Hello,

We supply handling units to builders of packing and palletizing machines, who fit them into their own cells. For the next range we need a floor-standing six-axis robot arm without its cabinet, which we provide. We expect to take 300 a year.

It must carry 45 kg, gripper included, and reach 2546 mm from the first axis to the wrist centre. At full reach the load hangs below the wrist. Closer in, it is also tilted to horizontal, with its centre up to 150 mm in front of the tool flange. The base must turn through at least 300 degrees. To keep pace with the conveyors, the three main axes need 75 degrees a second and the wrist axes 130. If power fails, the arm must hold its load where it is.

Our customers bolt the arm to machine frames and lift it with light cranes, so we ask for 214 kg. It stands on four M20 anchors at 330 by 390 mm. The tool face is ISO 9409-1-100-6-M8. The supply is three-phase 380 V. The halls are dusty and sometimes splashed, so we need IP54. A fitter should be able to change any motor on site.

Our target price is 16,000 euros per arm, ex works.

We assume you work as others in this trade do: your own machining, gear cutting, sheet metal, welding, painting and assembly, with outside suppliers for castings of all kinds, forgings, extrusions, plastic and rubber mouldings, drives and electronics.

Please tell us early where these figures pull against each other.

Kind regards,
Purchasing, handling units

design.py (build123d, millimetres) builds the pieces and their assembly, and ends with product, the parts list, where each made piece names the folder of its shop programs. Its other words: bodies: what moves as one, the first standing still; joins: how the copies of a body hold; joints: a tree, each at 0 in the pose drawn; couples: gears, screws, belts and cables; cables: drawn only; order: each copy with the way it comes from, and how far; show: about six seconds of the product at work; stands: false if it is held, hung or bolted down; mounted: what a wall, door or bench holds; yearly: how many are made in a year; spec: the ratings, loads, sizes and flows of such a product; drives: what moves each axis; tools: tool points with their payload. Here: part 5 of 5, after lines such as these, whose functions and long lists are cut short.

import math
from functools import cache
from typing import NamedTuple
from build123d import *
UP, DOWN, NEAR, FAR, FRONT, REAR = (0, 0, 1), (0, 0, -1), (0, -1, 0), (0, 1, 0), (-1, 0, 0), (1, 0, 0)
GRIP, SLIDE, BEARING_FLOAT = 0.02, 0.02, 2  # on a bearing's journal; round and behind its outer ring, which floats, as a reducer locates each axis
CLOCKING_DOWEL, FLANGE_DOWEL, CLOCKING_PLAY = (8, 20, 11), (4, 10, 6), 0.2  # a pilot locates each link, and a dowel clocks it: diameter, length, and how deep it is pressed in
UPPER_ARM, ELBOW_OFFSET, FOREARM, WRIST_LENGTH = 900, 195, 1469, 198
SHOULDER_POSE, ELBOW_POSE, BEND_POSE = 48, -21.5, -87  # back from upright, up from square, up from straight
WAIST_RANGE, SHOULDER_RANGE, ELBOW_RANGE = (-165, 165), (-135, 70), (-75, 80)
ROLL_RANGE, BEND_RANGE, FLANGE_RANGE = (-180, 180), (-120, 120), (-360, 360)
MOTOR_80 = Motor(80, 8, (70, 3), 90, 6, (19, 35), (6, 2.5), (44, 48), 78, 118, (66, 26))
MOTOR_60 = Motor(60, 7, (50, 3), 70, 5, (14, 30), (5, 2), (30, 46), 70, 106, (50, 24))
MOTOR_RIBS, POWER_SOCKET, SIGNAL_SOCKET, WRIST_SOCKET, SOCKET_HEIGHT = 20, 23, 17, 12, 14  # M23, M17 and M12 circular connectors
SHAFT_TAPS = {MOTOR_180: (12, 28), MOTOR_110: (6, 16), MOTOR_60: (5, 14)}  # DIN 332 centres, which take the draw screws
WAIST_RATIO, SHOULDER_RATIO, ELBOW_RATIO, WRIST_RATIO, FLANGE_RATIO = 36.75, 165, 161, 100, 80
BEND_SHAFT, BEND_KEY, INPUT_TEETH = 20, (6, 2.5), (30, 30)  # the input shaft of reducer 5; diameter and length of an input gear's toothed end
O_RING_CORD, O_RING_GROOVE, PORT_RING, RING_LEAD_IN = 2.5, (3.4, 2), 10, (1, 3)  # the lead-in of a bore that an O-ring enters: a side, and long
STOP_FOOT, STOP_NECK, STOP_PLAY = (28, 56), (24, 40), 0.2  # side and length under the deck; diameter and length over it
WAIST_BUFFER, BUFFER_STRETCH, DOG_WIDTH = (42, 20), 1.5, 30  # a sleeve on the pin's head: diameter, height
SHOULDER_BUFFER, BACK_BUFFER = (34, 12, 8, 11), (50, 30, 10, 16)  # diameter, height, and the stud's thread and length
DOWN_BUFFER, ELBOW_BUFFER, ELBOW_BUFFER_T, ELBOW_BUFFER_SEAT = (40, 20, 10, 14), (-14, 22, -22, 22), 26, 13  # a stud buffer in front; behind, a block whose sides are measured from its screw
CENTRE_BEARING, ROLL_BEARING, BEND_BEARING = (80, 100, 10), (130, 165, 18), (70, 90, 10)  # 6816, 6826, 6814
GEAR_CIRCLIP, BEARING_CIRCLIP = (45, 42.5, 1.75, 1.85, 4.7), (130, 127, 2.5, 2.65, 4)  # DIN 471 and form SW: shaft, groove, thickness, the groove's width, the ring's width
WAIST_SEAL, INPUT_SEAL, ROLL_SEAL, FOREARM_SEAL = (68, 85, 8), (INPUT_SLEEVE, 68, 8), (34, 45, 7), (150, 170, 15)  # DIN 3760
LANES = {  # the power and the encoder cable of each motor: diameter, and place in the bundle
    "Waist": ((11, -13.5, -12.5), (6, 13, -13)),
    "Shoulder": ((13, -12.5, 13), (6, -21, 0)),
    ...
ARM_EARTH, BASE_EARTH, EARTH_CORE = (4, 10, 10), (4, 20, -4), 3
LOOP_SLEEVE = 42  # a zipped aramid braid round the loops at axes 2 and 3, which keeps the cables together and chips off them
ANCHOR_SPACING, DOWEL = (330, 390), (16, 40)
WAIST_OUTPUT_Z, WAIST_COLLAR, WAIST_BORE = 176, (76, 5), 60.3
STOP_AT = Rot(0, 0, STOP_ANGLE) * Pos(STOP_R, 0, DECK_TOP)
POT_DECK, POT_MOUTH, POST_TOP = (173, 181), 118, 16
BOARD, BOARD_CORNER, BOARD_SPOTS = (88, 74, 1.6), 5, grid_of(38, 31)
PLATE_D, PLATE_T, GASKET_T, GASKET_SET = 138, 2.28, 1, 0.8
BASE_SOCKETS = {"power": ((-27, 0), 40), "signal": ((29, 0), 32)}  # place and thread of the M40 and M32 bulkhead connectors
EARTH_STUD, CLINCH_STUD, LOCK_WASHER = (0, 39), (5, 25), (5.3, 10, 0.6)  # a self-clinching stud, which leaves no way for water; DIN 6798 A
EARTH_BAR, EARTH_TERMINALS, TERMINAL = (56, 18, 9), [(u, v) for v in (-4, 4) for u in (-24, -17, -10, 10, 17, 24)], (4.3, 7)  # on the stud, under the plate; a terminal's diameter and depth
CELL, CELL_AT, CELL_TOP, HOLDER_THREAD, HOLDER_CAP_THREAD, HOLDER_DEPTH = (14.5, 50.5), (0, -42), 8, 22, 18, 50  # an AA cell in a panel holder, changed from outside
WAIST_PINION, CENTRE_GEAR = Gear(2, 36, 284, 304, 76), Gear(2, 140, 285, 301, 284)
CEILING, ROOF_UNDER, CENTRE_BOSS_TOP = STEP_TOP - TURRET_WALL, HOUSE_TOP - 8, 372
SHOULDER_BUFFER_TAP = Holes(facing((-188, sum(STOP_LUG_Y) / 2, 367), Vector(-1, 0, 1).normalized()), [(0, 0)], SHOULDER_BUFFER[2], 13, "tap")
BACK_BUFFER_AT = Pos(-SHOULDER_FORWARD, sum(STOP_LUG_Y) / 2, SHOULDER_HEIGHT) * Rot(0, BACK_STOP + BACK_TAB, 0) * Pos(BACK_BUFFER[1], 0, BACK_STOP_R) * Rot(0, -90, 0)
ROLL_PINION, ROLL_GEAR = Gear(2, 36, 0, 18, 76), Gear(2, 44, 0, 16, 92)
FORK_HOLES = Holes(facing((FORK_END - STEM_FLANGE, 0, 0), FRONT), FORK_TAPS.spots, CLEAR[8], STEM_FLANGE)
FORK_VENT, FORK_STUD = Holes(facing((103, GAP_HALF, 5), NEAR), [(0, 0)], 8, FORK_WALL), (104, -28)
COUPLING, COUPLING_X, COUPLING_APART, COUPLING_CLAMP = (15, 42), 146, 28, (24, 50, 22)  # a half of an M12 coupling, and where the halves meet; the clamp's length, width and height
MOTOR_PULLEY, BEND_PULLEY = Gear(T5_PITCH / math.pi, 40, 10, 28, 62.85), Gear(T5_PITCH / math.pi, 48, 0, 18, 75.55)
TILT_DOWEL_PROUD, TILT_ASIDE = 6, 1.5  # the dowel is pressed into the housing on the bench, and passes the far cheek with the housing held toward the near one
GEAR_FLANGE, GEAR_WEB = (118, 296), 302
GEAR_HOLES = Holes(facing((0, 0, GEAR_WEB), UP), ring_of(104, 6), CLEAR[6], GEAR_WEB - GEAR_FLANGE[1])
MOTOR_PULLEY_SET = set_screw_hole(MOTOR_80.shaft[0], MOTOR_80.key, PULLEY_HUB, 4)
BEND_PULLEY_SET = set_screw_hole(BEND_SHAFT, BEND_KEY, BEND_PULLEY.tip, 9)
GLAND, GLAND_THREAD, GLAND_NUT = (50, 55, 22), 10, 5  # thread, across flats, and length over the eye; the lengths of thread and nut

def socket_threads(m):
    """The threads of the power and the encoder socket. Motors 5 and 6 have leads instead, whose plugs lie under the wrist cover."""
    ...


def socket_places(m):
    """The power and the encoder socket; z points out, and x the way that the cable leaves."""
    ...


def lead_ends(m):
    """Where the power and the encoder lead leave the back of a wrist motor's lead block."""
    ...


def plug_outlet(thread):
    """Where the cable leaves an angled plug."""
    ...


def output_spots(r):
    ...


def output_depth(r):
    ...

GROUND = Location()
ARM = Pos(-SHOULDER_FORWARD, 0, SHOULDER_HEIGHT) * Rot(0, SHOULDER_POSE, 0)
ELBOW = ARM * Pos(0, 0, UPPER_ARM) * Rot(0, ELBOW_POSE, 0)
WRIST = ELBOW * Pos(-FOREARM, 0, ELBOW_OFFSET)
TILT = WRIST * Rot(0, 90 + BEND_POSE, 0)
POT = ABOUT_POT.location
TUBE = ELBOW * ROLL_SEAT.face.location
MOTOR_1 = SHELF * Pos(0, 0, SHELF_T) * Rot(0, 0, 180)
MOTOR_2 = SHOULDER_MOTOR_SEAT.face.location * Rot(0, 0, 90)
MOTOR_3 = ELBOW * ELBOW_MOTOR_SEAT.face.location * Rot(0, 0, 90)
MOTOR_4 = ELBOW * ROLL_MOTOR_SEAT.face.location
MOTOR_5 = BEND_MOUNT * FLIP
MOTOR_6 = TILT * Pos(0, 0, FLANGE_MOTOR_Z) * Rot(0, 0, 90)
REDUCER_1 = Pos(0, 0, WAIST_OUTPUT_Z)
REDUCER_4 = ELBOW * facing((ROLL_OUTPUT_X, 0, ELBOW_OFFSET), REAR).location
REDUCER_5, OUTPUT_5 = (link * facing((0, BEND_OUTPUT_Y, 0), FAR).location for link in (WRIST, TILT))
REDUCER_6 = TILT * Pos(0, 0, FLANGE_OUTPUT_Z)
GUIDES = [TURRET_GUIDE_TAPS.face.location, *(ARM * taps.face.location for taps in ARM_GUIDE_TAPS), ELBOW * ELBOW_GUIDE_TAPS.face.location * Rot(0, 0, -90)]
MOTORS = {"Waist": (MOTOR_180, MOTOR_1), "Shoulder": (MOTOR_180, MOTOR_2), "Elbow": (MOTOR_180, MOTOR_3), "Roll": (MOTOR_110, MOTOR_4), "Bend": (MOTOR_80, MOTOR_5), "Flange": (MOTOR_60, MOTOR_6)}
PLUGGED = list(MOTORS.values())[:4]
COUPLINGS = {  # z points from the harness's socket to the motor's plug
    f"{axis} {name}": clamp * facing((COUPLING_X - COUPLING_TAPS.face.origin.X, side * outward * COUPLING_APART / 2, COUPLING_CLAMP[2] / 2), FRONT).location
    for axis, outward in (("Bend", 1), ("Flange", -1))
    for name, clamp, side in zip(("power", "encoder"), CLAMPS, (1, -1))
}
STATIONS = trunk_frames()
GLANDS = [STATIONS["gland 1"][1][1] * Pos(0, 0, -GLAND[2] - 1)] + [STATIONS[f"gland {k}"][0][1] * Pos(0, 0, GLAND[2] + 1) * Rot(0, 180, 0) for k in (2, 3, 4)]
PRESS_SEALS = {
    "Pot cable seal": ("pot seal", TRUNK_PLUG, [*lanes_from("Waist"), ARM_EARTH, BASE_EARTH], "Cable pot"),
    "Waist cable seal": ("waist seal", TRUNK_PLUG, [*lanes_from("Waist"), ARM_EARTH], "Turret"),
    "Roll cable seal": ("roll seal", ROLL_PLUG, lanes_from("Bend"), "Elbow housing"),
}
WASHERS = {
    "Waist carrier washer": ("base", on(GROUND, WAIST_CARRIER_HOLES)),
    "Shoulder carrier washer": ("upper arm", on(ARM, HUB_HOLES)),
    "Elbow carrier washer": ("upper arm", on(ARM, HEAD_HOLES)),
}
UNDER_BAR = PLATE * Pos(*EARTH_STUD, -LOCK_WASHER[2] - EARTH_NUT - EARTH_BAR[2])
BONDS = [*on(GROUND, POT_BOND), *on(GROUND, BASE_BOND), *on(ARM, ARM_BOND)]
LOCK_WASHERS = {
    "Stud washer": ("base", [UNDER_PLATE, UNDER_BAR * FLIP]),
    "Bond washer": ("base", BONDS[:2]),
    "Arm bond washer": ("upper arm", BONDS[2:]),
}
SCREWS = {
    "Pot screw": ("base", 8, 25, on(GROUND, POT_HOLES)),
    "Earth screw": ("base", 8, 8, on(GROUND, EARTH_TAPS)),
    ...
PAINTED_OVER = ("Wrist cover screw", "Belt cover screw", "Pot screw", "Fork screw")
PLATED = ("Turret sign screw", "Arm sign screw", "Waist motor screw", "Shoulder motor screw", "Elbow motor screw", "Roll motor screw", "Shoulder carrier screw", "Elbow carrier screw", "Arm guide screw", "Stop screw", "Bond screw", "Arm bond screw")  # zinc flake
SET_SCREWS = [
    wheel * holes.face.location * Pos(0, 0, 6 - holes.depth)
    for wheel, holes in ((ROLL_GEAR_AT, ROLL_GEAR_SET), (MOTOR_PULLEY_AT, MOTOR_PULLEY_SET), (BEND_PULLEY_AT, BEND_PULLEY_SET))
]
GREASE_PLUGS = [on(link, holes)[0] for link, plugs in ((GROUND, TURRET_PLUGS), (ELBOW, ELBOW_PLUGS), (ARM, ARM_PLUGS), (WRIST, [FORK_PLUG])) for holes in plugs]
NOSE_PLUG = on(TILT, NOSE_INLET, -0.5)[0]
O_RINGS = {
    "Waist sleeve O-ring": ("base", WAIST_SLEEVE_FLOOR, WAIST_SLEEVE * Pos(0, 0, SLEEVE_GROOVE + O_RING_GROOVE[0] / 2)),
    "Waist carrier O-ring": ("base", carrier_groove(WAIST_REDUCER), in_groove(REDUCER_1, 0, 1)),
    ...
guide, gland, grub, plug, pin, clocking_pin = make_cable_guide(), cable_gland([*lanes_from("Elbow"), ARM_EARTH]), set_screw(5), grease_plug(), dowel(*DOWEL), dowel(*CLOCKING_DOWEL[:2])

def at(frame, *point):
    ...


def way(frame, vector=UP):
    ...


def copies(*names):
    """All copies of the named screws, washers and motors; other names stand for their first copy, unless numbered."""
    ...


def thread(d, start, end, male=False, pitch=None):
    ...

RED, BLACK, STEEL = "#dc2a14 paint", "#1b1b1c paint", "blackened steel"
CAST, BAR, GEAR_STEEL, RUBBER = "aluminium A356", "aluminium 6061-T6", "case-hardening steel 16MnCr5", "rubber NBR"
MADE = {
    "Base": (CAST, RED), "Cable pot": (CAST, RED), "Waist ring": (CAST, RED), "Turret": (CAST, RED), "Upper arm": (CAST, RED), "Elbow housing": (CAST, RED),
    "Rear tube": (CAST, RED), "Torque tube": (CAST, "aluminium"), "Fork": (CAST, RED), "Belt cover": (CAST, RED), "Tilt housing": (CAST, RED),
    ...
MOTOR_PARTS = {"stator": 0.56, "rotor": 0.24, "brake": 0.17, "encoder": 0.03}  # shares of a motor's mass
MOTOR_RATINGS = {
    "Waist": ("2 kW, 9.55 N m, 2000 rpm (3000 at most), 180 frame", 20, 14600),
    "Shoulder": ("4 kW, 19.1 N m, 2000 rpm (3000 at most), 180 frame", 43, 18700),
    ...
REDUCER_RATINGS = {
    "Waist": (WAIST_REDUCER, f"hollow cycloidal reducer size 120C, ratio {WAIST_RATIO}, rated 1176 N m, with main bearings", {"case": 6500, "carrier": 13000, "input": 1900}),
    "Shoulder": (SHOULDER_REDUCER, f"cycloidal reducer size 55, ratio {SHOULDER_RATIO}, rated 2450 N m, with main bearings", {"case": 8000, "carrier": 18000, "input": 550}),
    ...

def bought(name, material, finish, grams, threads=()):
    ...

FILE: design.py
def piece_list():
    pieces = {name: {"folder": name.lower().replace(" ", "_"), "material": material, "finish": finish} for name, (material, finish) in MADE.items()}
    for axis, (rating, brake, grams) in MOTOR_RATINGS.items():
        m = MOTORS[axis][0]
        sockets = [thread(d, at(place, 0, 0, SOCKET_HEIGHT), at(place, 0, 0, 5), True, 1) for place, d in zip(socket_places(m), socket_threads(m))]
        for part, share in MOTOR_PARTS.items():
            pieces[f"{axis} motor {part}"] = bought(f"AC servo motor {rating}, with brake {brake} N m 24 V, shaft seal, thermal protector and 23-bit absolute encoder", "steel", "steel" if part == "rotor" else BLACK, share * grams, sockets if part == "brake" else ())
        if m in SHAFT_TAPS:
            pieces[f"{axis} motor rotor"]["threads"] = [thread(SHAFT_TAPS[m][0], (0, 0, -m.shaft[1]), (0, 0, SHAFT_TAPS[m][1] - m.shaft[1]))]
    for axis, (r, name, parts) in REDUCER_RATINGS.items():
        for part, grams in parts.items():
            holes = [thread(r.output_screws[2], (*spot, 0), (*spot, output_depth(r))) for spot in output_spots(r)] if part in ("carrier", "flexspline") else []
            pieces[f"{axis} reducer {part}"] = bought(name, "steel", STEEL if part == "case" else "steel", grams, holes)
    top = GEAR_FLANGE[1] - WAIST_OUTPUT_Z
    pieces["Waist reducer input"]["threads"] = [thread(6, (*spot, top), (*spot, top - 12)) for spot in GEAR_HOLES.spots]
    for name, number, sizes, grams in (("Centre", "6816-2RS", CENTRE_BEARING, 150), ("Roll", "6826-2RS C3", ROLL_BEARING, 930), ("Bend", "6814-2RS", BEND_BEARING, 134)):
        for ring in ("inner", "outer"):
            pieces[f"{name} bearing {ring}"] = bought("ball bearing {}, {} x {} x {}".format(number, *sizes), "steel", "steel", grams / 2)
    for name, sizes in (("Centre", CENTRE_BEARING), ("Bend", BEND_BEARING)):
        pieces[f"{name} bearing spring"] = bought(f"wave spring washer for a bearing of {sizes[1]}, 150 N at {BEARING_FLOAT} high", "spring steel", "blackened steel", 3.5) | {"flexible": True}
    for name, sizes in (("Waist", WAIST_SEAL), ("Input", INPUT_SEAL), ("Roll", ROLL_SEAL), ("Forearm", FOREARM_SEAL)):
        pieces[f"{name} seal"] = bought("radial shaft seal DIN 3760 NBR, {} x {} x {}".format(*sizes), RUBBER, "black rubber", sizes[1] / 3)
    for name, form, (d, _, thickness, *_), grams in (("Roll gear", "DIN 471", GEAR_CIRCLIP, 7.5), ("Roll bearing", "SW", BEARING_CIRCLIP, 31)):
        pieces[f"{name} circlip"] = bought(f"circlip {form}, {d} x {thickness}", "spring steel", STEEL, grams) | {"flexible": True}
    for name, (d, height, stud, length), finish, grams in (("Back", BACK_BUFFER, "black rubber", 130), ("Shoulder", SHOULDER_BUFFER, "#dc2a14 rubber", 30), ("Down", DOWN_BUFFER, "#dc2a14 rubber", 60)):
        pieces[f"{name} buffer"] = bought(f"stop buffer {d} x {height}, polyurethane on a steel core, M{stud} stud", "rubber", finish, grams, [thread(stud, (0, 0, 0), (0, 0, -length), True)])
    pieces["Elbow buffer"] = bought("stop buffer 36 x 44 x 26, polyurethane on a steel bush for an M8 screw", "rubber", "black rubber", 62)
    pieces["Waist buffer"] = bought("buffer sleeve {} x {} x {}, polyurethane".format(STOP_NECK[0], *WAIST_BUFFER), "rubber", "black rubber", 23)
    for name, gear, bore_d, holes, kind in (("Motor", MOTOR_PULLEY, MOTOR_80.shaft[0], MOTOR_PULLEY_SET, "two flanges"), ("Bend", BEND_PULLEY, BEND_SHAFT, BEND_PULLEY_SET, "no flanges")):
        screw = thread(holes.d, at(holes.face.location), at(holes.face.location, 0, 0, -holes.depth))
        pieces[f"{name} pulley"] = bought(f"timing pulley T5, DIN 7721, {gear.teeth} teeth, for a belt 16 wide, {kind}, bore {bore_d} with keyway", "aluminium", "aluminium", 190, [screw])
    for name, (_, (d, length), lanes, _) in PRESS_SEALS.items():
        pieces[name] = bought(f"split press seal NBR for a bore of {d}, {length} long, for {len(lanes)} cables", RUBBER, "black rubber", d * d * length / 900)
    for name in COUPLINGS:
        rating = "M-coded, 5 poles and earth, 630 V 8 A" if "power" in name else "A-coded, 8 poles, shielded"
        pieces[f"{name} plug"] = bought(f"keyed straight plug M12, {rating}", "zinc", BLACK, 25, [thread(WRIST_SOCKET, (0, 0, 1), (0, 0, 9), pitch=1)])
        pieces[f"{name} socket"] = bought(f"keyed cable socket M12, moulded on, {rating}", "zinc", BLACK, 25, [thread(WRIST_SOCKET, (0, 0, 9), (0, 0, 0), True, 1)])
    for name, d, rating in (("Power", POWER_SOCKET, "8 poles, 630 V 30 A"), ("Encoder", SIGNAL_SOCKET, "9 poles, shielded")):
        pieces[f"{name} plug"] = bought(f"keyed angled plug M{d}, {rating}", "zinc", BLACK, 4 * d, [thread(d, (0, 0, 6), (0, 0, SOCKET_HEIGHT), pitch=1)])
    for kind, rating in (("power", "37 poles, 500 V 16 A"), ("signal", "19 poles, shielded")):
        d = BASE_SOCKETS[kind][1]
        pieces[f"{kind.title()} socket"] = bought(f"keyed bulkhead connector M{d}, {rating}", "zinc", "nickel", 3 * d, [thread(d, (0, 0, 0), (0, 0, -22), True, 1.5)])
        pieces[f"{kind.title()} socket nut"] = bought(f"lock nut M{d} x 1.5", "brass", "nickel", d / 2, [thread(d, (0, 0, 0), (0, 0, 5), pitch=1.5)])
    pieces |= {name: {"bought": f"ISO4762 M{d}x{length}", "finish": RED if name in PAINTED_OVER else "zinc steel" if name in PLATED else STEEL} for name, (_, d, length, _) in SCREWS.items()}
    pieces |= {name: {"bought": "ISO7089 M12"} for name in WASHERS}
    pieces |= {name: bought("serrated lock washer DIN 6798 A 5.3", "steel", "zinc steel", 0.3) for name in LOCK_WASHERS}
    pieces |= {name: {"bought": f"ORING {inner}x{O_RING_CORD}"} for name, (_, inner, _) in O_RINGS.items()}
    return pieces | {
        "Dowel": {"bought": "ISO2338 {}x{}".format(*DOWEL), "finish": RED},
        **{f"{name} dowel": {"bought": "ISO2338 {}x{}".format(*(FLANGE_DOWEL if name == "Flange" else CLOCKING_DOWEL))} for name in ("Ring", "Output", "Fork", "Flange")},
        "Set screw": {"bought": "ISO4026 M5x6"},
        "Earth stud": {"bought": "STUD M{}x{}".format(*CLINCH_STUD), "finish": "zinc steel"},
        "Earth nut": {"bought": "ISO4032 M5"},
        "Earth bar": bought("earth bar with 12 screw terminals for 0.75 to 6 mm2, for an M5 stud", "brass", "nickel", 65),
        "Grease plug": bought("screw plug M10 x 10 with collar and hexagon socket, coated with thread sealant", "steel", RED, 6, [thread(10, (0, 0, 0), (0, 0, -10), True)]),
        "Inlet plug": bought("screw plug DIN 906 M12, coated with thread sealant", "steel", "zinc steel", 6, [thread(12, (0, 0, 0), (0, 0, -10), True)]),
        "Wrist vent": bought(f"push-in membrane vent IP67 for a hole of {FORK_VENT.d}", RUBBER, "black rubber", 1),
        "Coupling clamp": bought(f"twin clamp DIN 3015-3 for two of {COUPLING[0]}", "PP", "black plastic", 15),
        "Warning plate": bought("warning plate 100 x 34 x 1, printed: Motor holds the brake. Before removal take the load off, then hold upper arm and forearm by crane or props against falling either way", "aluminium", "#f2b800 paint", 9),
        "Cell holder": bought("sealed panel battery holder IP67 for one AA cell, M22, with spring contact", "PA", "black plastic", 14, [thread(HOLDER_THREAD, (0, 0, 0), (0, 0, -14), True, 1), thread(HOLDER_CAP_THREAD, (0, 0, 4), (0, 0, -5), pitch=1)]),
        "Cell holder nut": bought("lock nut M22 x 1", "brass", "nickel", 7, [thread(HOLDER_THREAD, (0, 0, 0), (0, 0, 4), pitch=1)]),
        "Cell cap": bought("screw cap M18 x 1 of the battery holder, with seal and contact", "PA", "black plastic", 5, [thread(HOLDER_CAP_THREAD, (0, 0, 4), (0, 0, -3), True, 1)]),
        "Backup cell": bought("primary lithium cell ER14505 (AA), 3.6 V 2400 mAh", "steel", "#6a3d9a plastic", 19),
        "Flange plug": bought("screw plug DIN 906 M12, coated with thread sealant", "steel", STEEL, 6, [thread(12, (0, 0, 0), (0, 0, -10), True)]),
        "Nose plug": {"bought": "ISO4026 M6x6", "finish": "zinc steel"},
        "Cable gland": bought("split cable gland M50 x 1.5 with a multiple rubber insert, strain relief to EN 62444", "PA", "black plastic", 60, [thread(GLAND[0], (0, 0, 0), (0, 0, -GLAND_THREAD), True, 1.5)]),
        "Gland nut": bought("split lock nut M50 x 1.5", "PA", "black plastic", 6, [thread(GLAND[0], (0, 0, 0), (0, 0, GLAND_NUT), pitch=1.5)]),
        "Timing belt": bought("toothed belt T5, 16 wide, 630 long, steel cord", "rubber", "black rubber", 25),
    }


def motor_frame(axis):
    return [f"{axis} motor {part}" for part in MOTOR_PARTS if part != "rotor"]


def numbered(name, *numbers):
    return [f"{name}-{k}" for k in numbers]


def guide_parts(*numbers):
    return [copy for name in ("Cable guide", "Cable gland", "Gland nut") for copy in numbered(name, *numbers)]


BODIES = {
    "base": ["Base", "Waist reducer carrier", "Output dowel-1"],
    "turret": ["Turret", "Waist ring", "Ring dowel", "Waist reducer case", "Centre bearing outer", "Centre bearing spring", "Waist seal", "Waist cable seal", "Motor shelf", *motor_frame("Waist"), *motor_frame("Shoulder"), "Shoulder reducer case", "Input seal-1",
               "Shoulder buffer", "Back buffer", "Warning plate-1", *numbered("Power plug", 1, 2), *numbered("Encoder plug", 1, 2), *guide_parts(1), *numbered("Grease plug", 1, 2, 3)],
    "centre gear": ["Centre gear", "Waist reducer input", "Centre bearing inner"],
    "waist rotor": ["Waist motor rotor", "Waist pinion"],
    "shoulder rotor": ["Shoulder motor rotor", "Shoulder reducer input"],
    "upper arm": ["Upper arm", "Shoulder reducer carrier", "Elbow reducer carrier", *numbered("Output dowel", 2, 3), "Elbow buffer", "Down buffer", "Warning plate-2", *guide_parts(2, 3), *numbered("Grease plug", 8, 9)],
    "elbow": ["Elbow housing", "Elbow reducer case", *motor_frame("Elbow"), *motor_frame("Roll"), "Input seal-2", "Roll reducer case", "Roll seal", "Roll cable seal", "Rear tube", "Roll bearing outer", "Forearm seal",
              *numbered("Power plug", 3, 4), *numbered("Encoder plug", 3, 4), *guide_parts(4), *numbered("Grease plug", 4, 5, 6, 7)],
    "elbow rotor": ["Elbow motor rotor", "Elbow reducer input"],
    "roll rotor": ["Roll motor rotor", "Roll pinion"],
    "roll generator": ["Roll reducer wave generator", "Roll gear", "Roll gear circlip", "Set screw-1"],
    "forearm": ["Fork", "Torque tube", *numbered("Fork dowel", 1, 2), "Roll reducer flexspline", "Output dowel-4", "Roll sleeve", "Roll bearing inner", "Roll bearing circlip", "Bend reducer case", "Motor plate", *motor_frame("Bend"), "Timing belt",
                *numbered("Coupling clamp", 1, 2), *(f"{name} {half}" for name in COUPLINGS for half in ("socket", "plug")),
                "Belt gasket", "Belt cover", "Wrist gasket", "Wrist cover", "Wrist vent", "Trunnion", "Bend bearing inner", "Grease plug-10"],
    "bend rotor": ["Bend motor rotor", "Motor pulley", "Set screw-2"],
    "bend generator": ["Bend reducer wave generator", "Bend pulley", "Set screw-3"],
    "wrist": ["Tilt housing", "Bend reducer flexspline", "Output dowel-5", "Bend bearing outer", "Bend bearing spring", "Nose ring", *motor_frame("Flange"), "Flange reducer case", "Nose gasket", "Nose cap", "Nose plug"],
    "flange rotor": ["Flange motor rotor", "Flange reducer wave generator"],
    "flange": ["Tool flange", "Flange plug", "Flange reducer flexspline", "Flange dowel"],
}


def hinge(name, on_body, moves, frame, axis=UP, limits=None, pose=0):
    return {"name": name, "type": "hinge", "on": on_body, "moves": moves, "at": at(frame), "axis": way(frame, axis), **({"range": [v - pose for v in limits]} if limits else {})}


def couple(follows, drive, ratio, follower, driver, **more):
    return {"follows": follows, "drive": drive, "ratio": ratio, "between": copies(follower, driver), **more}


def drive(joint, axis, rated, peak, speed):
    return {"joint": joint, "by": copies(f"{axis} motor stator", f"{axis} motor rotor"), "rated": rated, "peak": peak, "speed": speed, "brake": True}


def put(names, frame=GROUND, side=UP, travel=60):
    return {"put": copies(*names.split(", ")), "from": way(frame, side), "travel": travel}


def first(names):
    return {"put": copies(*names.split(", "))}


def group(name, *steps):
    return {"group": name, "steps": list(steps)}


def grub(k):
    return put(f"Set screw-{k}", SET_SCREWS[k - 1], travel=25)


def into_flute(k):
    """A fork screw is laid into its flute, then run home along it."""
    along, out = Vector(way(WRIST, FRONT)) * 44, Vector(way(WRIST * FORK_HOLES.face.location, (*FORK_HOLES.spots[k], 0))) * 40
    return {"put": [f"Fork screw-{k + 1}"], "path": [[round(c, 4) for c in move] for move in (along, out)]}


def plugs(k):
    return put(f"Power plug-{k}, Encoder plug-{k}", PLUGGED[k - 1][1], REAR, 20)


def guide_steps(k, fixing):
    return [
        group(f"guide {k}", first(f"Cable guide-{k}"), put(f"Cable gland-{k}", GLANDS[k - 1], travel=20), put(f"Gland nut-{k}", GLANDS[k - 1], DOWN, 12)),
        put(f"@guide {k}", GUIDES[k - 1], travel=120),
        put(fixing, GUIDES[k - 1], travel=120),
    ]


def grease_plugs(*numbers):
    return [put(f"Grease plug-{k}", GREASE_PLUGS[k - 1], travel=30) for k in numbers]


def couplings(k, name):
    return group(f"{name} couplings", first(f"Coupling clamp-{k}"), put(f"Bend {name} socket, Flange {name} socket", WRIST, REAR), put(f"Bend {name} plug, Flange {name} plug", WRIST, FRONT, 20))


def geared_motor(axis):
    return group(f"{axis.lower()} motor", first(f"{axis} motor"), put(f"{axis} reducer input", side=FAR, travel=70), put(f"{axis} gear screw", side=FAR, travel=70))


# The harness is drawn through before the split seals and glands are closed round it. Grease is pumped in last, with each outlet open, until it shows there. Neither is a step here
ORDER = [
    first("Base"),
    put("Dowel-1, Dowel-2", travel=80),
    put("Earth screw", side=NEAR),
    put("Inlet plug", side=FAR),
    put("Waist sleeve"),
    put("Waist sleeve O-ring", travel=230),
    put("Waist carrier O-ring, Waist port O-ring", travel=240),
    group(
        "waist drive",
        first("Waist ring"),
        put("Ring dowel, Waist case O-ring, Waist ring O-ring"),
        put("Waist reducer case, Waist reducer carrier, Waist reducer input", travel=100),
        put("Output dowel-1", side=DOWN),
        put("Waist case screw", travel=150),
        put("Centre gear"),
        put("Centre gear screw"),
        put("Centre bearing inner, Centre bearing outer"),
    ),
    group("turret", first("Turret"), put("Waist seal", side=DOWN, travel=150), put("Centre bearing spring", side=DOWN, travel=150), put("@waist drive", side=DOWN, travel=140), put("Ring screw", side=DOWN, travel=90)),
    put("@turret", travel=240),
    put("Waist carrier washer, Bond washer-2", side=DOWN, travel=200),
    put("Waist carrier screw, Bond screw-2", side=DOWN, travel=200),
    group("stop pin", first("Stop pin"), put("Waist buffer")),
    put("@stop pin", STOP_AT, REAR),
    put("Stop screw", STOP_AT, REAR),
    put("Waist cable seal", travel=30),
    put("Motor shelf"),
    put("Shelf screw"),
    group("waist motor", first("Waist motor"), put("Waist pinion", side=DOWN), put("Pinion screw", side=DOWN, travel=80)),
    put("@waist motor", travel=130),
    put("Waist motor screw", travel=260),
    put("Shoulder case O-ring", side=FAR),
    put("Shoulder reducer case, Shoulder reducer carrier", side=FAR, travel=100),
    put("Shoulder case screw, Output dowel-2", side=FAR, travel=100),
    put("Input seal-1", side=NEAR),
    geared_motor("Shoulder"),
    put("@shoulder motor", side=NEAR, travel=120),
    put("Shoulder motor screw", side=NEAR, travel=260),
    put("Shoulder carrier O-ring, Shoulder port O-ring", side=FAR),
    put("Shoulder buffer", SHOULDER_BUFFER_TAP.face.location, travel=30),
    put("Back buffer", BACK_BUFFER_AT, travel=30),
    *grease_plugs(1, 2, 3),
    *guide_steps(1, "Turret guide screw"),
    plugs(1),
    plugs(2),
    put("Warning plate-1", side=NEAR),
    put("Turret sign screw", side=NEAR),
    group("upper arm", first("Upper arm"), put("Elbow buffer, Warning plate-2", side=NEAR), put("Buffer screw, Arm sign screw", side=NEAR), put("Down buffer", ARM, FRONT, 30)),
    put("@upper arm", side=FAR, travel=140),
    put("Shoulder carrier washer, Arm bond washer", side=FAR, travel=130),
    put("Shoulder carrier screw, Arm bond screw", side=FAR, travel=130),
    *grease_plugs(8, 9),
    *guide_steps(2, "Arm guide screw-1, Arm guide screw-2"),
    group("roll reducer", first("Roll reducer case, Roll reducer flexspline, Roll reducer wave generator"), put("Output dowel-4", ELBOW, FRONT), put("Roll case O-ring, Roll gear", ELBOW, REAR), put("Roll gear circlip", ELBOW, REAR), grub(1)),
    group("roll motor", first("Roll motor"), put("Roll pinion", ELBOW, FRONT), put("Roll pinion screw", ELBOW, FRONT)),
    geared_motor("Elbow"),
    group(
        "elbow",
        first("Elbow housing"),
        put("Elbow case O-ring", side=FAR),
        put("Elbow reducer case, Elbow reducer carrier", side=FAR, travel=90),
        put("Elbow case screw, Output dowel-3", side=FAR, travel=90),
        put("Elbow carrier O-ring, Elbow port O-ring", side=FAR),
        put("@roll reducer", ELBOW, FRONT, 110),
        put("Roll case screw", ELBOW, FRONT),
        put("Roll seal", ELBOW, REAR),
        group("roll sleeve", first("Roll sleeve"), put("Roll sleeve O-ring", TUBE, DOWN, 140)),
        put("@roll sleeve", TUBE, travel=140),
        put("Roll cable seal", ELBOW, REAR),
        put("@roll motor", ELBOW, REAR, 90),
        put("Roll motor screw", ELBOW, REAR, 200),
        put("Input seal-2", side=NEAR),
        put("@elbow motor", side=NEAR, travel=220),
        put("Elbow motor screw", side=NEAR, travel=260),
        *grease_plugs(4, 5, 6, 7),
        *guide_steps(4, "Elbow guide screw"),
        plugs(3),
        plugs(4),
    ),
    put("@elbow", side=NEAR, travel=80),
    put("Elbow carrier washer", side=FAR, travel=120),
    put("Elbow carrier screw", side=FAR, travel=120),
    *guide_steps(3, "Arm guide screw-3, Arm guide screw-4"),
    put("Rear tube", TUBE),
    put("Tube screw", TUBE, travel=500),
    group("torque tube", first("Torque tube"), put("Fork dowel-1, Fork dowel-2", TUBE), put("Roll bearing inner, Roll bearing outer", TUBE, DOWN, 460), put("Roll bearing circlip", TUBE, DOWN, 460)),
    put("@torque tube", TUBE, travel=490),
    put("Torque tube screw", TUBE, travel=500),
    put("Forearm seal", TUBE),
    group("bend motor", first("Motor plate"), put("Bend motor", side=NEAR), put("Bend motor screw", side=NEAR, travel=160), put("Motor pulley", side=FAR), grub(2)),
    group("tilt housing", first("Tilt housing"), put("Output dowel-5", side=FAR)),
    group(
        "nose",
        first("Nose ring"),
        put("Flange motor O-ring", TILT),
        put("Flange motor", TILT),
        put("Flange motor screw", TILT, travel=150),
        group("flange reducer", first("Flange reducer case, Flange reducer flexspline, Flange reducer wave generator"), put("Flange case O-ring", TILT, travel=30)),
        put("@flange reducer", TILT, DOWN),
        put("Wave generator screw, Flange dowel, Flange output O-ring", TILT, DOWN),
        put("Nose plug", NOSE_PLUG, travel=20),
    ),
    group("trunnion", first("Trunnion"), put("Bend bearing inner, Bend bearing outer", side=FAR)),
    couplings(1, "power"),
    couplings(2, "encoder"),
    group(
        "wrist",
        first("Fork"),
        *grease_plugs(10),
        put("Wrist vent", side=NEAR, travel=20),
        {"put": ["@tilt housing"], "path": [[0, -TILT_ASIDE, 0], [round(190 * c, 4) for c in way(WRIST, FRONT)]]},
        put("Bend reducer case, Bend reducer flexspline, Bend reducer wave generator", side=FAR, travel=80),
        put("Bend case screw", side=FAR),
        put("Tilt screw", side=NEAR, travel=200),
        put("@nose", TILT, DOWN, 160),
        put("Nose screw", TILT, DOWN),
        put("Nose gasket", TILT, DOWN),
        put("Nose cap", TILT, DOWN),
        put("Cap screw", TILT, DOWN),
        put("Tool flange", TILT, DOWN),
        put("Flange screw", TILT, DOWN),
        put("Flange plug", TILT, DOWN),
        put("Bend bearing spring", side=NEAR),
        put("@trunnion", side=NEAR),
        put("Trunnion screw", side=NEAR),
        put("Bend pulley", side=FAR),
        grub(3),
        put("@bend motor", side=FAR, travel=180),
        put("Motor plate screw", side=FAR),
        {"put": copies("Timing belt"), "in_place": "wound"},  # an endless belt, laid over the pulleys with the motor plate slid in, and then tensioned
    ),
    put("@wrist", TUBE),
    *[into_flute(k) for k in range(len(FORK_HOLES.spots))],
    put("@power couplings", side=NEAR),
    put("@encoder couplings", side=NEAR),
    put("Clamp screw", side=NEAR),
    put("Belt gasket", side=FAR),
    put("Belt cover", side=FAR),
    put("Belt cover screw", side=FAR),
    put("Wrist gasket", side=NEAR),
    put("Wrist cover", side=NEAR),
    put("Wrist cover screw", side=NEAR),
    group("cable pot", first("Cable pot"), put("Pot cable seal", side=FRONT)),
    put("@cable pot", side=REAR),
    put("Pot screw", side=REAR),
    put("Encoder board, Bond washer-1", travel=200),
    put("Board screw, Bond screw-1", travel=200),
    put("Pot gasket"),
    group(
        "connector plate",
        first("Connector plate"),
        put("Earth stud"),
        put("Power socket, Signal socket, Cell holder"),
        put("Power socket nut, Signal socket nut, Cell holder nut, Stud washer-1", side=DOWN),
        *[put(name, side=DOWN) for name in ("Earth nut-1", "Earth bar", "Stud washer-2", "Earth nut-2")],
    ),
    put("@connector plate", travel=80),
    put("Plate screw, Backup cell", travel=80),
    put("Cell cap"),
]

# Supply rails, all from the cabinet through the two sockets in the pot:
#   motor power, 3 x 380 V from six servo drives: motor 2, 11 A (27 A peak) on 4 x 4 mm2 and two poles a phase; motors 1 and 3, 6 A (16 A peak) on 4 x 2.5 mm2; motors 4 to 6, 3 A (9 A peak) on 4 x 0.75 mm2
#   brakes, 24 V, 1 A each from the drives' brake outputs, on a pair in each motor's power cable
#   encoders, 5 V, 0.15 A each, and an RS-485 pair to each drive: signal socket, J7 of the encoder board, J1 to J6, a shielded cable to each encoder
#   encoder backup, 3.6 V, 0.3 mA from the cell in the connector plate, through the encoder board, in the same cables; the board's capacitor bridges a change of cell
#   earth, from the power socket to the earth bar on the stud; from there, each from a terminal of its own, a wire to the pot, the base and the upper arm, and a core in each power cable to its motor and so to the link that carries it. Ring lugs are not drawn
# The cabinet holds the mains fuses, and each drive guards its motor; the encoders' 5 V has its fuse on the board.
# The stop buttons work on the cabinet's safety relay, which takes the torque off the drives and drops the brakes.
BOARD_PLUGS = [(x, y) for y in (-26, -10) for x in (-22, 0, 22)]  # J1 to J6
BOARD_HEADER, BOARD_CELL_PLUG = (0, 6), (24, 24)  # J7, BT1
LEAVES_AT = {"Waist": "waist seal", "Shoulder": "waist seal", "Elbow": "gland 4", "Roll": "gland 4", "Bend": "fork", "Flange": "fork"}


def station(body, frame, point, direction):
    return [body, at(frame, *point), way(frame, direction)]


def bundle(lane, last):
    """A cable's stations in the trunk, from the pot to the last one named."""
    _, u, v = lane
    return [station(body, frame, (u, v, 0), UP) for name in list(STATIONS)[: list(STATIONS).index(last) + 1] for body, frame in STATIONS[name]]


def in_pot(*rows):
    return [station("base", POT, point, direction) for point, direction in rows]


def along_duct(lane, height):
    """The cables hang low in the duct: their slack lets the connector plate be lifted clear of the pot."""
    _, u, v = lane
    return in_pot(((-104, 0.8 * u, height - v), FRONT))


def coupling_of(axis, k):
    return COUPLINGS[f"{axis} {('power', 'encoder')[k]}"]


def branch(axis, k):
    """The way of a motor's power cable (k = 0) or encoder cable (k = 1) from the trunk to its plug."""
    m, frame = MOTORS[axis]
    apart, side = 14 * k, 1 - 2 * k
    if axis in ("Bend", "Flange"):
        by_the_wall = (268, -44, 34 * side) if axis == "Bend" else (268, -56, 18 * side)
        return [station("forearm", WRIST, by_the_wall, (-1, -0.7, 0.2 * side)), station("forearm", coupling_of(axis, k), (0, 0, -COUPLING[1]), UP)]
    body = {"Waist": "turret", "Shoulder": "turret", "Elbow": "elbow", "Roll": "elbow"}[axis]
    on_the_way = {
        "Shoulder": [station(body, GROUND, (8 + apart, -46, 520), (0.1, -0.3, 1)), station(body, GROUND, (-20 + apart, -92 - apart, 660), (-0.6, 0, 1)), station(body, GROUND, (-120 + 2 * apart, -104 - apart, 728), FRONT)],
        "Elbow": [station(body, ELBOW, (-14 + 2 * apart, -14, 146 - apart), (0, -1, -0.5))],
    }
    return [*on_the_way.get(axis, []), station(body, frame * socket_places(m)[k], plug_outlet(socket_threads(m)[k]), FRONT)]


def bend_lead(k):
    """From motor 5 between the clamps, and back to its coupling."""
    side = 1 - 2 * k
    return [
        station("forearm", MOTOR_5, lead_ends(MOTOR_80)[k], UP),
        station("forearm", WRIST, (200, -82, 4.5 * side), FRONT),
        station("forearm", WRIST, (104, -82, 0.5 + 3.5 * side), FRONT),
        station("forearm", WRIST, (78, -86, 27 * side), (0, -0.3, side)),
        station("forearm", coupling_of("Bend", k), (0, 0, COUPLING[1]), DOWN),
    ]


def flange_lead(k):
    """From its coupling through the trunnion, and in a bow over the encoder, which takes up the swing of axis 5."""
    end, side = lead_ends(MOTOR_60)[k], 1 - 2 * k
    return [
        station("forearm", coupling_of("Flange", k), (0, 0, COUPLING[1]), UP),
        station("forearm", WRIST, (24, -99, 5 * side), FRONT),
        station("forearm", WRIST, (-4, -71, 5 * side), FAR),
        station("wrist", MOTOR_6, (-20, end.Y, end.Z + 36), (1, 0, 0.35)),
        station("wrist", MOTOR_6, (end.X - 26, end.Y, end.Z + 42), REAR),
        station("wrist", MOTOR_6, end + Vector(0, 0, 16), DOWN),
        station("wrist", MOTOR_6, end, DOWN),
    ]


def terminal(k):
    return Vector(at(POT.inverse() * UNDER_BAR, *EARTH_TERMINALS[k], 0))


def from_bar(k):
    return in_pot((terminal(k), DOWN))


def bar_to_socket(k, end):
    """An earth conductor hangs in a bow between its terminal and the back of the power socket, where the power cables' sheaths end."""
    span = Vector(end) - terminal(k)
    return from_bar(k) + in_pot((terminal(k) + span / 2 - Vector(UP) * (span.length / 2 + 4), (span.X, span.Y, 0)), (end, UP))


def harness():
    under_plate, over_board = POT_DECK[1] + GASKET_SET + PLATE_T - 22, POST_TOP + BOARD[2]
    (power_x, _), (signal_x, _) = (spot for spot, _ in BASE_SOCKETS.values())
    at_socket = lambda lane: (power_x + 0.7 * lane[2], 0.7 * lane[1], under_plate)
    cables = []
    for n, (axis, lanes) in enumerate(LANES.items()):
        power, encoder = lanes
        starts = [
            in_pot((at_socket(power), DOWN)) + along_duct(power, 50),
            in_pot(((*BOARD_PLUGS[n], over_board + 7), UP)) + along_duct(encoder, 72),
        ]
        cables += [(lane[0], [*starts[k], *bundle(lane, LEAVES_AT[axis]), *branch(axis, k)]) for k, lane in enumerate(lanes)]
    cables += [(lane[0], lead(k)) for axis, lead in (("Bend", bend_lead), ("Flange", flange_lead)) for k, lane in enumerate(LANES[axis])]
    # The leads from the plate to the board each have a service loop
    cables.append((10, in_pot(((signal_x, 0, under_plate), DOWN), ((30, 22, 98), DOWN), ((33, -10, 66), NEAR), ((37, -42, 98), UP), ((42, -10, 130), FAR), ((44, 22, 98), DOWN), ((*BOARD_HEADER, over_board + 9), DOWN))))
    cables.append((3, in_pot(((*CELL_AT, under_plate + 22 - HOLDER_DEPTH), DOWN), ((14, -36, 60), (0.3, 1, 0)), ((14, -18, 124), UP), ((14, 22, 124), DOWN), ((*BOARD_CELL_PLUG, over_board + 7), DOWN))))
    at_bond = lambda body, place: station(body, place, (4, 0, 2), (-1, 0, -0.3))
    earths = [
        bar_to_socket(8, (power_x - 5, 14, under_plate)),
        from_bar(9) + in_pot(((6, 24, 128), (-0.4, -1, -0.4)), ((-14, 12, 128), (-1, 0.6, 0.6))) + [at_bond("base", BONDS[0] * Rot(0, 0, 225))],
        from_bar(6) + in_pot(((-26, 42, 120), DOWN)) + along_duct(BASE_EARTH, 50) + bundle(BASE_EARTH, "pot seal") + [station("base", GROUND, (96, 16, 122), (-1, -0.3, 1)), at_bond("base", BONDS[1])],
        from_bar(7) + in_pot(((-20, 40, 120), DOWN)) + along_duct(ARM_EARTH, 50) + bundle(ARM_EARTH, "shoulder loop") + [at_bond("upper arm", BONDS[2] * Rot(0, 0, 90))],
    ]
    earths = [(ARM_EARTH[0], through) for through in earths] + [(EARTH_CORE, bar_to_socket(n, at_socket(power))) for n, (power, _) in enumerate(LANES.values())]
    loops = ([STATIONS["gland 1"][1], *STATIONS["shoulder loop"]], [*STATIONS["elbow loop"], STATIONS["gland 4"][0]])
    sleeves = [(LOOP_SLEEVE, [station(body, frame, (0, 0, 0), UP) for body, frame in loop]) for loop in loops]
    return [{"d": d, "finish": finish, "through": through} for rows, finish in ((cables + sleeves, "black rubber"), (earths, "#7fae1e plastic")) for d, through in rows]


product = {
    "name": "Six-axis handling robot arm, 45 kg payload",
    "yearly": 300,
    "pieces": piece_list(),
    "bodies": {body: copies(*names, *(name for table in (SCREWS, WASHERS, LOCK_WASHERS, O_RINGS) for name, row in table.items() if row[0] == body)) for body, names in BODIES.items()},

    "joins": [
        [*copies(a, b), "press"]
        for a, b in (
            ("Dowel-1", "Base"), ("Dowel-2", "Base"),  # driven on down into the floor plate when the robot is set up
            ("Earth stud", "Connector plate"), ("Waist buffer", "Stop pin"), ("Ring dowel", "Waist ring"), ("Fork dowel-1", "Torque tube"), ("Fork dowel-2", "Torque tube"), ("Flange dowel", "Flange reducer flexspline"),
            *zip(numbered("Output dowel", 1, 2, 3, 4, 5), ("Waist reducer carrier", "Shoulder reducer carrier", "Elbow reducer carrier", "Roll reducer flexspline", "Tilt housing")),
            ("Waist seal", "Turret"), ("Input seal-1", "Turret"), ("Input seal-2", "Elbow housing"), ("Roll seal", "Elbow housing"), ("Forearm seal", "Rear tube"), ("Wrist vent", "Fork"),
            *((name, row[-1]) for name, row in PRESS_SEALS.items()),
            ("Centre bearing inner", "Centre gear"), ("Roll bearing inner", "Torque tube"), ("Bend bearing inner", "Trunnion"),
        )
    ] + [[*copies(f"Coupling clamp-{k % 2 + 1}", f"{name} socket"), "clamp"] for k, name in enumerate(COUPLINGS)]
    + [[*copies(a, b), "snap"] for a, b in (("Roll gear circlip", "Roll reducer wave generator"), ("Roll bearing circlip", "Torque tube"))],
    "joints": [  # the ranges are the controller's; the stops lie beyond them
        hinge("waist", "base", "turret", REDUCER_1, UP, WAIST_RANGE),
        hinge("shoulder", "turret", "upper arm", ARM, FAR, SHOULDER_RANGE, SHOULDER_POSE),
        hinge("elbow", "upper arm", "elbow", ELBOW, FAR, ELBOW_RANGE, ELBOW_POSE),
        hinge("roll", "elbow", "forearm", REDUCER_4, DOWN, ROLL_RANGE),
        hinge("bend", "forearm", "wrist", WRIST, FAR, BEND_RANGE, BEND_POSE),
        hinge("flange", "wrist", "flange", REDUCER_6, DOWN, FLANGE_RANGE),
        hinge("centre gear", "turret", "centre gear", Pos(0, 0, CEILING)),
        hinge("waist rotor", "turret", "waist rotor", MOTOR_1),
        hinge("shoulder rotor", "turret", "shoulder rotor", MOTOR_2, DOWN),
        hinge("elbow rotor", "elbow", "elbow rotor", MOTOR_3, DOWN),
        hinge("roll generator", "elbow", "roll generator", REDUCER_4, DOWN),
        hinge("roll rotor", "elbow", "roll rotor", MOTOR_4, DOWN),
        hinge("bend generator", "forearm", "bend generator", REDUCER_5),
        hinge("bend rotor", "forearm", "bend rotor", MOTOR_5, DOWN),
        hinge("flange rotor", "wrist", "flange rotor", MOTOR_6, DOWN),
    ],
    "couples": [
        couple("centre gear", "waist", -WAIST_RATIO, "Waist reducer input", "Waist reducer carrier", unit=True),
        couple("waist rotor", "centre gear", -CENTRE_GEAR.teeth / WAIST_PINION.teeth, "Waist pinion", "Centre gear"),
        couple("shoulder rotor", "shoulder", SHOULDER_RATIO, "Shoulder reducer input", "Shoulder reducer carrier", unit=True),
        couple("elbow rotor", "elbow", -ELBOW_RATIO, "Elbow reducer input", "Elbow reducer carrier", unit=True),
        couple("roll generator", "roll", -WRIST_RATIO, "Roll reducer wave generator", "Roll reducer flexspline", unit=True),
        couple("roll rotor", "roll generator", -ROLL_GEAR.teeth / ROLL_PINION.teeth, "Roll pinion", "Roll gear"),
        couple("bend generator", "bend", -WRIST_RATIO, "Bend reducer wave generator", "Bend reducer flexspline", unit=True),
        {"follows": "bend rotor", "drive": "bend generator", "between": copies("Motor pulley", "Bend pulley"), "belt": "Timing belt-1"},
        couple("flange rotor", "flange", -FLANGE_RATIO, "Flange reducer wave generator", "Flange reducer flexspline", unit=True),
    ],
    "drives": [
        drive("waist", "Waist", 1100, 2900, 100),
        drive("shoulder", "Shoulder", 2450, 6100, 85),
        drive("elbow", "Elbow", 1220, 3060, 100),
        drive("roll", "Roll", 178, 430, 150),
        drive("bend", "Bend", 178, 430, 150),
        drive("flange", "Flange", 76, 170, 220),
    ],
    "tools": [{"on": "Tool flange-1", "at": at(TILT, 0, 0, -WRIST_LENGTH), "payload_kg": 45}],
    "cables": harness(),
    "order": ORDER,
    "show": [
        {"move": {"waist": 55, "shoulder": -85, "elbow": 5, "bend": 55}, "seconds": 1.4},
        {"move": {"shoulder": -98, "elbow": -5, "bend": 78, "flange": 90}, "seconds": 0.7},
        {"move": {"shoulder": -55, "elbow": 15, "bend": 20}, "seconds": 0.8},
        {"move": {"waist": -115, "roll": 90, "bend": 130, "flange": -120}, "seconds": 1.9},
        {"move": {"shoulder": -92, "elbow": 0, "roll": 0, "bend": 66, "flange": 0}, "seconds": 0.9},
        {"move": {"waist": 0, "shoulder": 0, "bend": 0}, "seconds": 1.4},
    ],
    "stands": False,
    "mounted": ["Base-1"],  # by four M20 anchors, which belong to the floor
    "spec": {"grams": 214000, "volts": 380, "ip": 54, "mates": [["Tool flange-1", "PCD 100"]]},
}
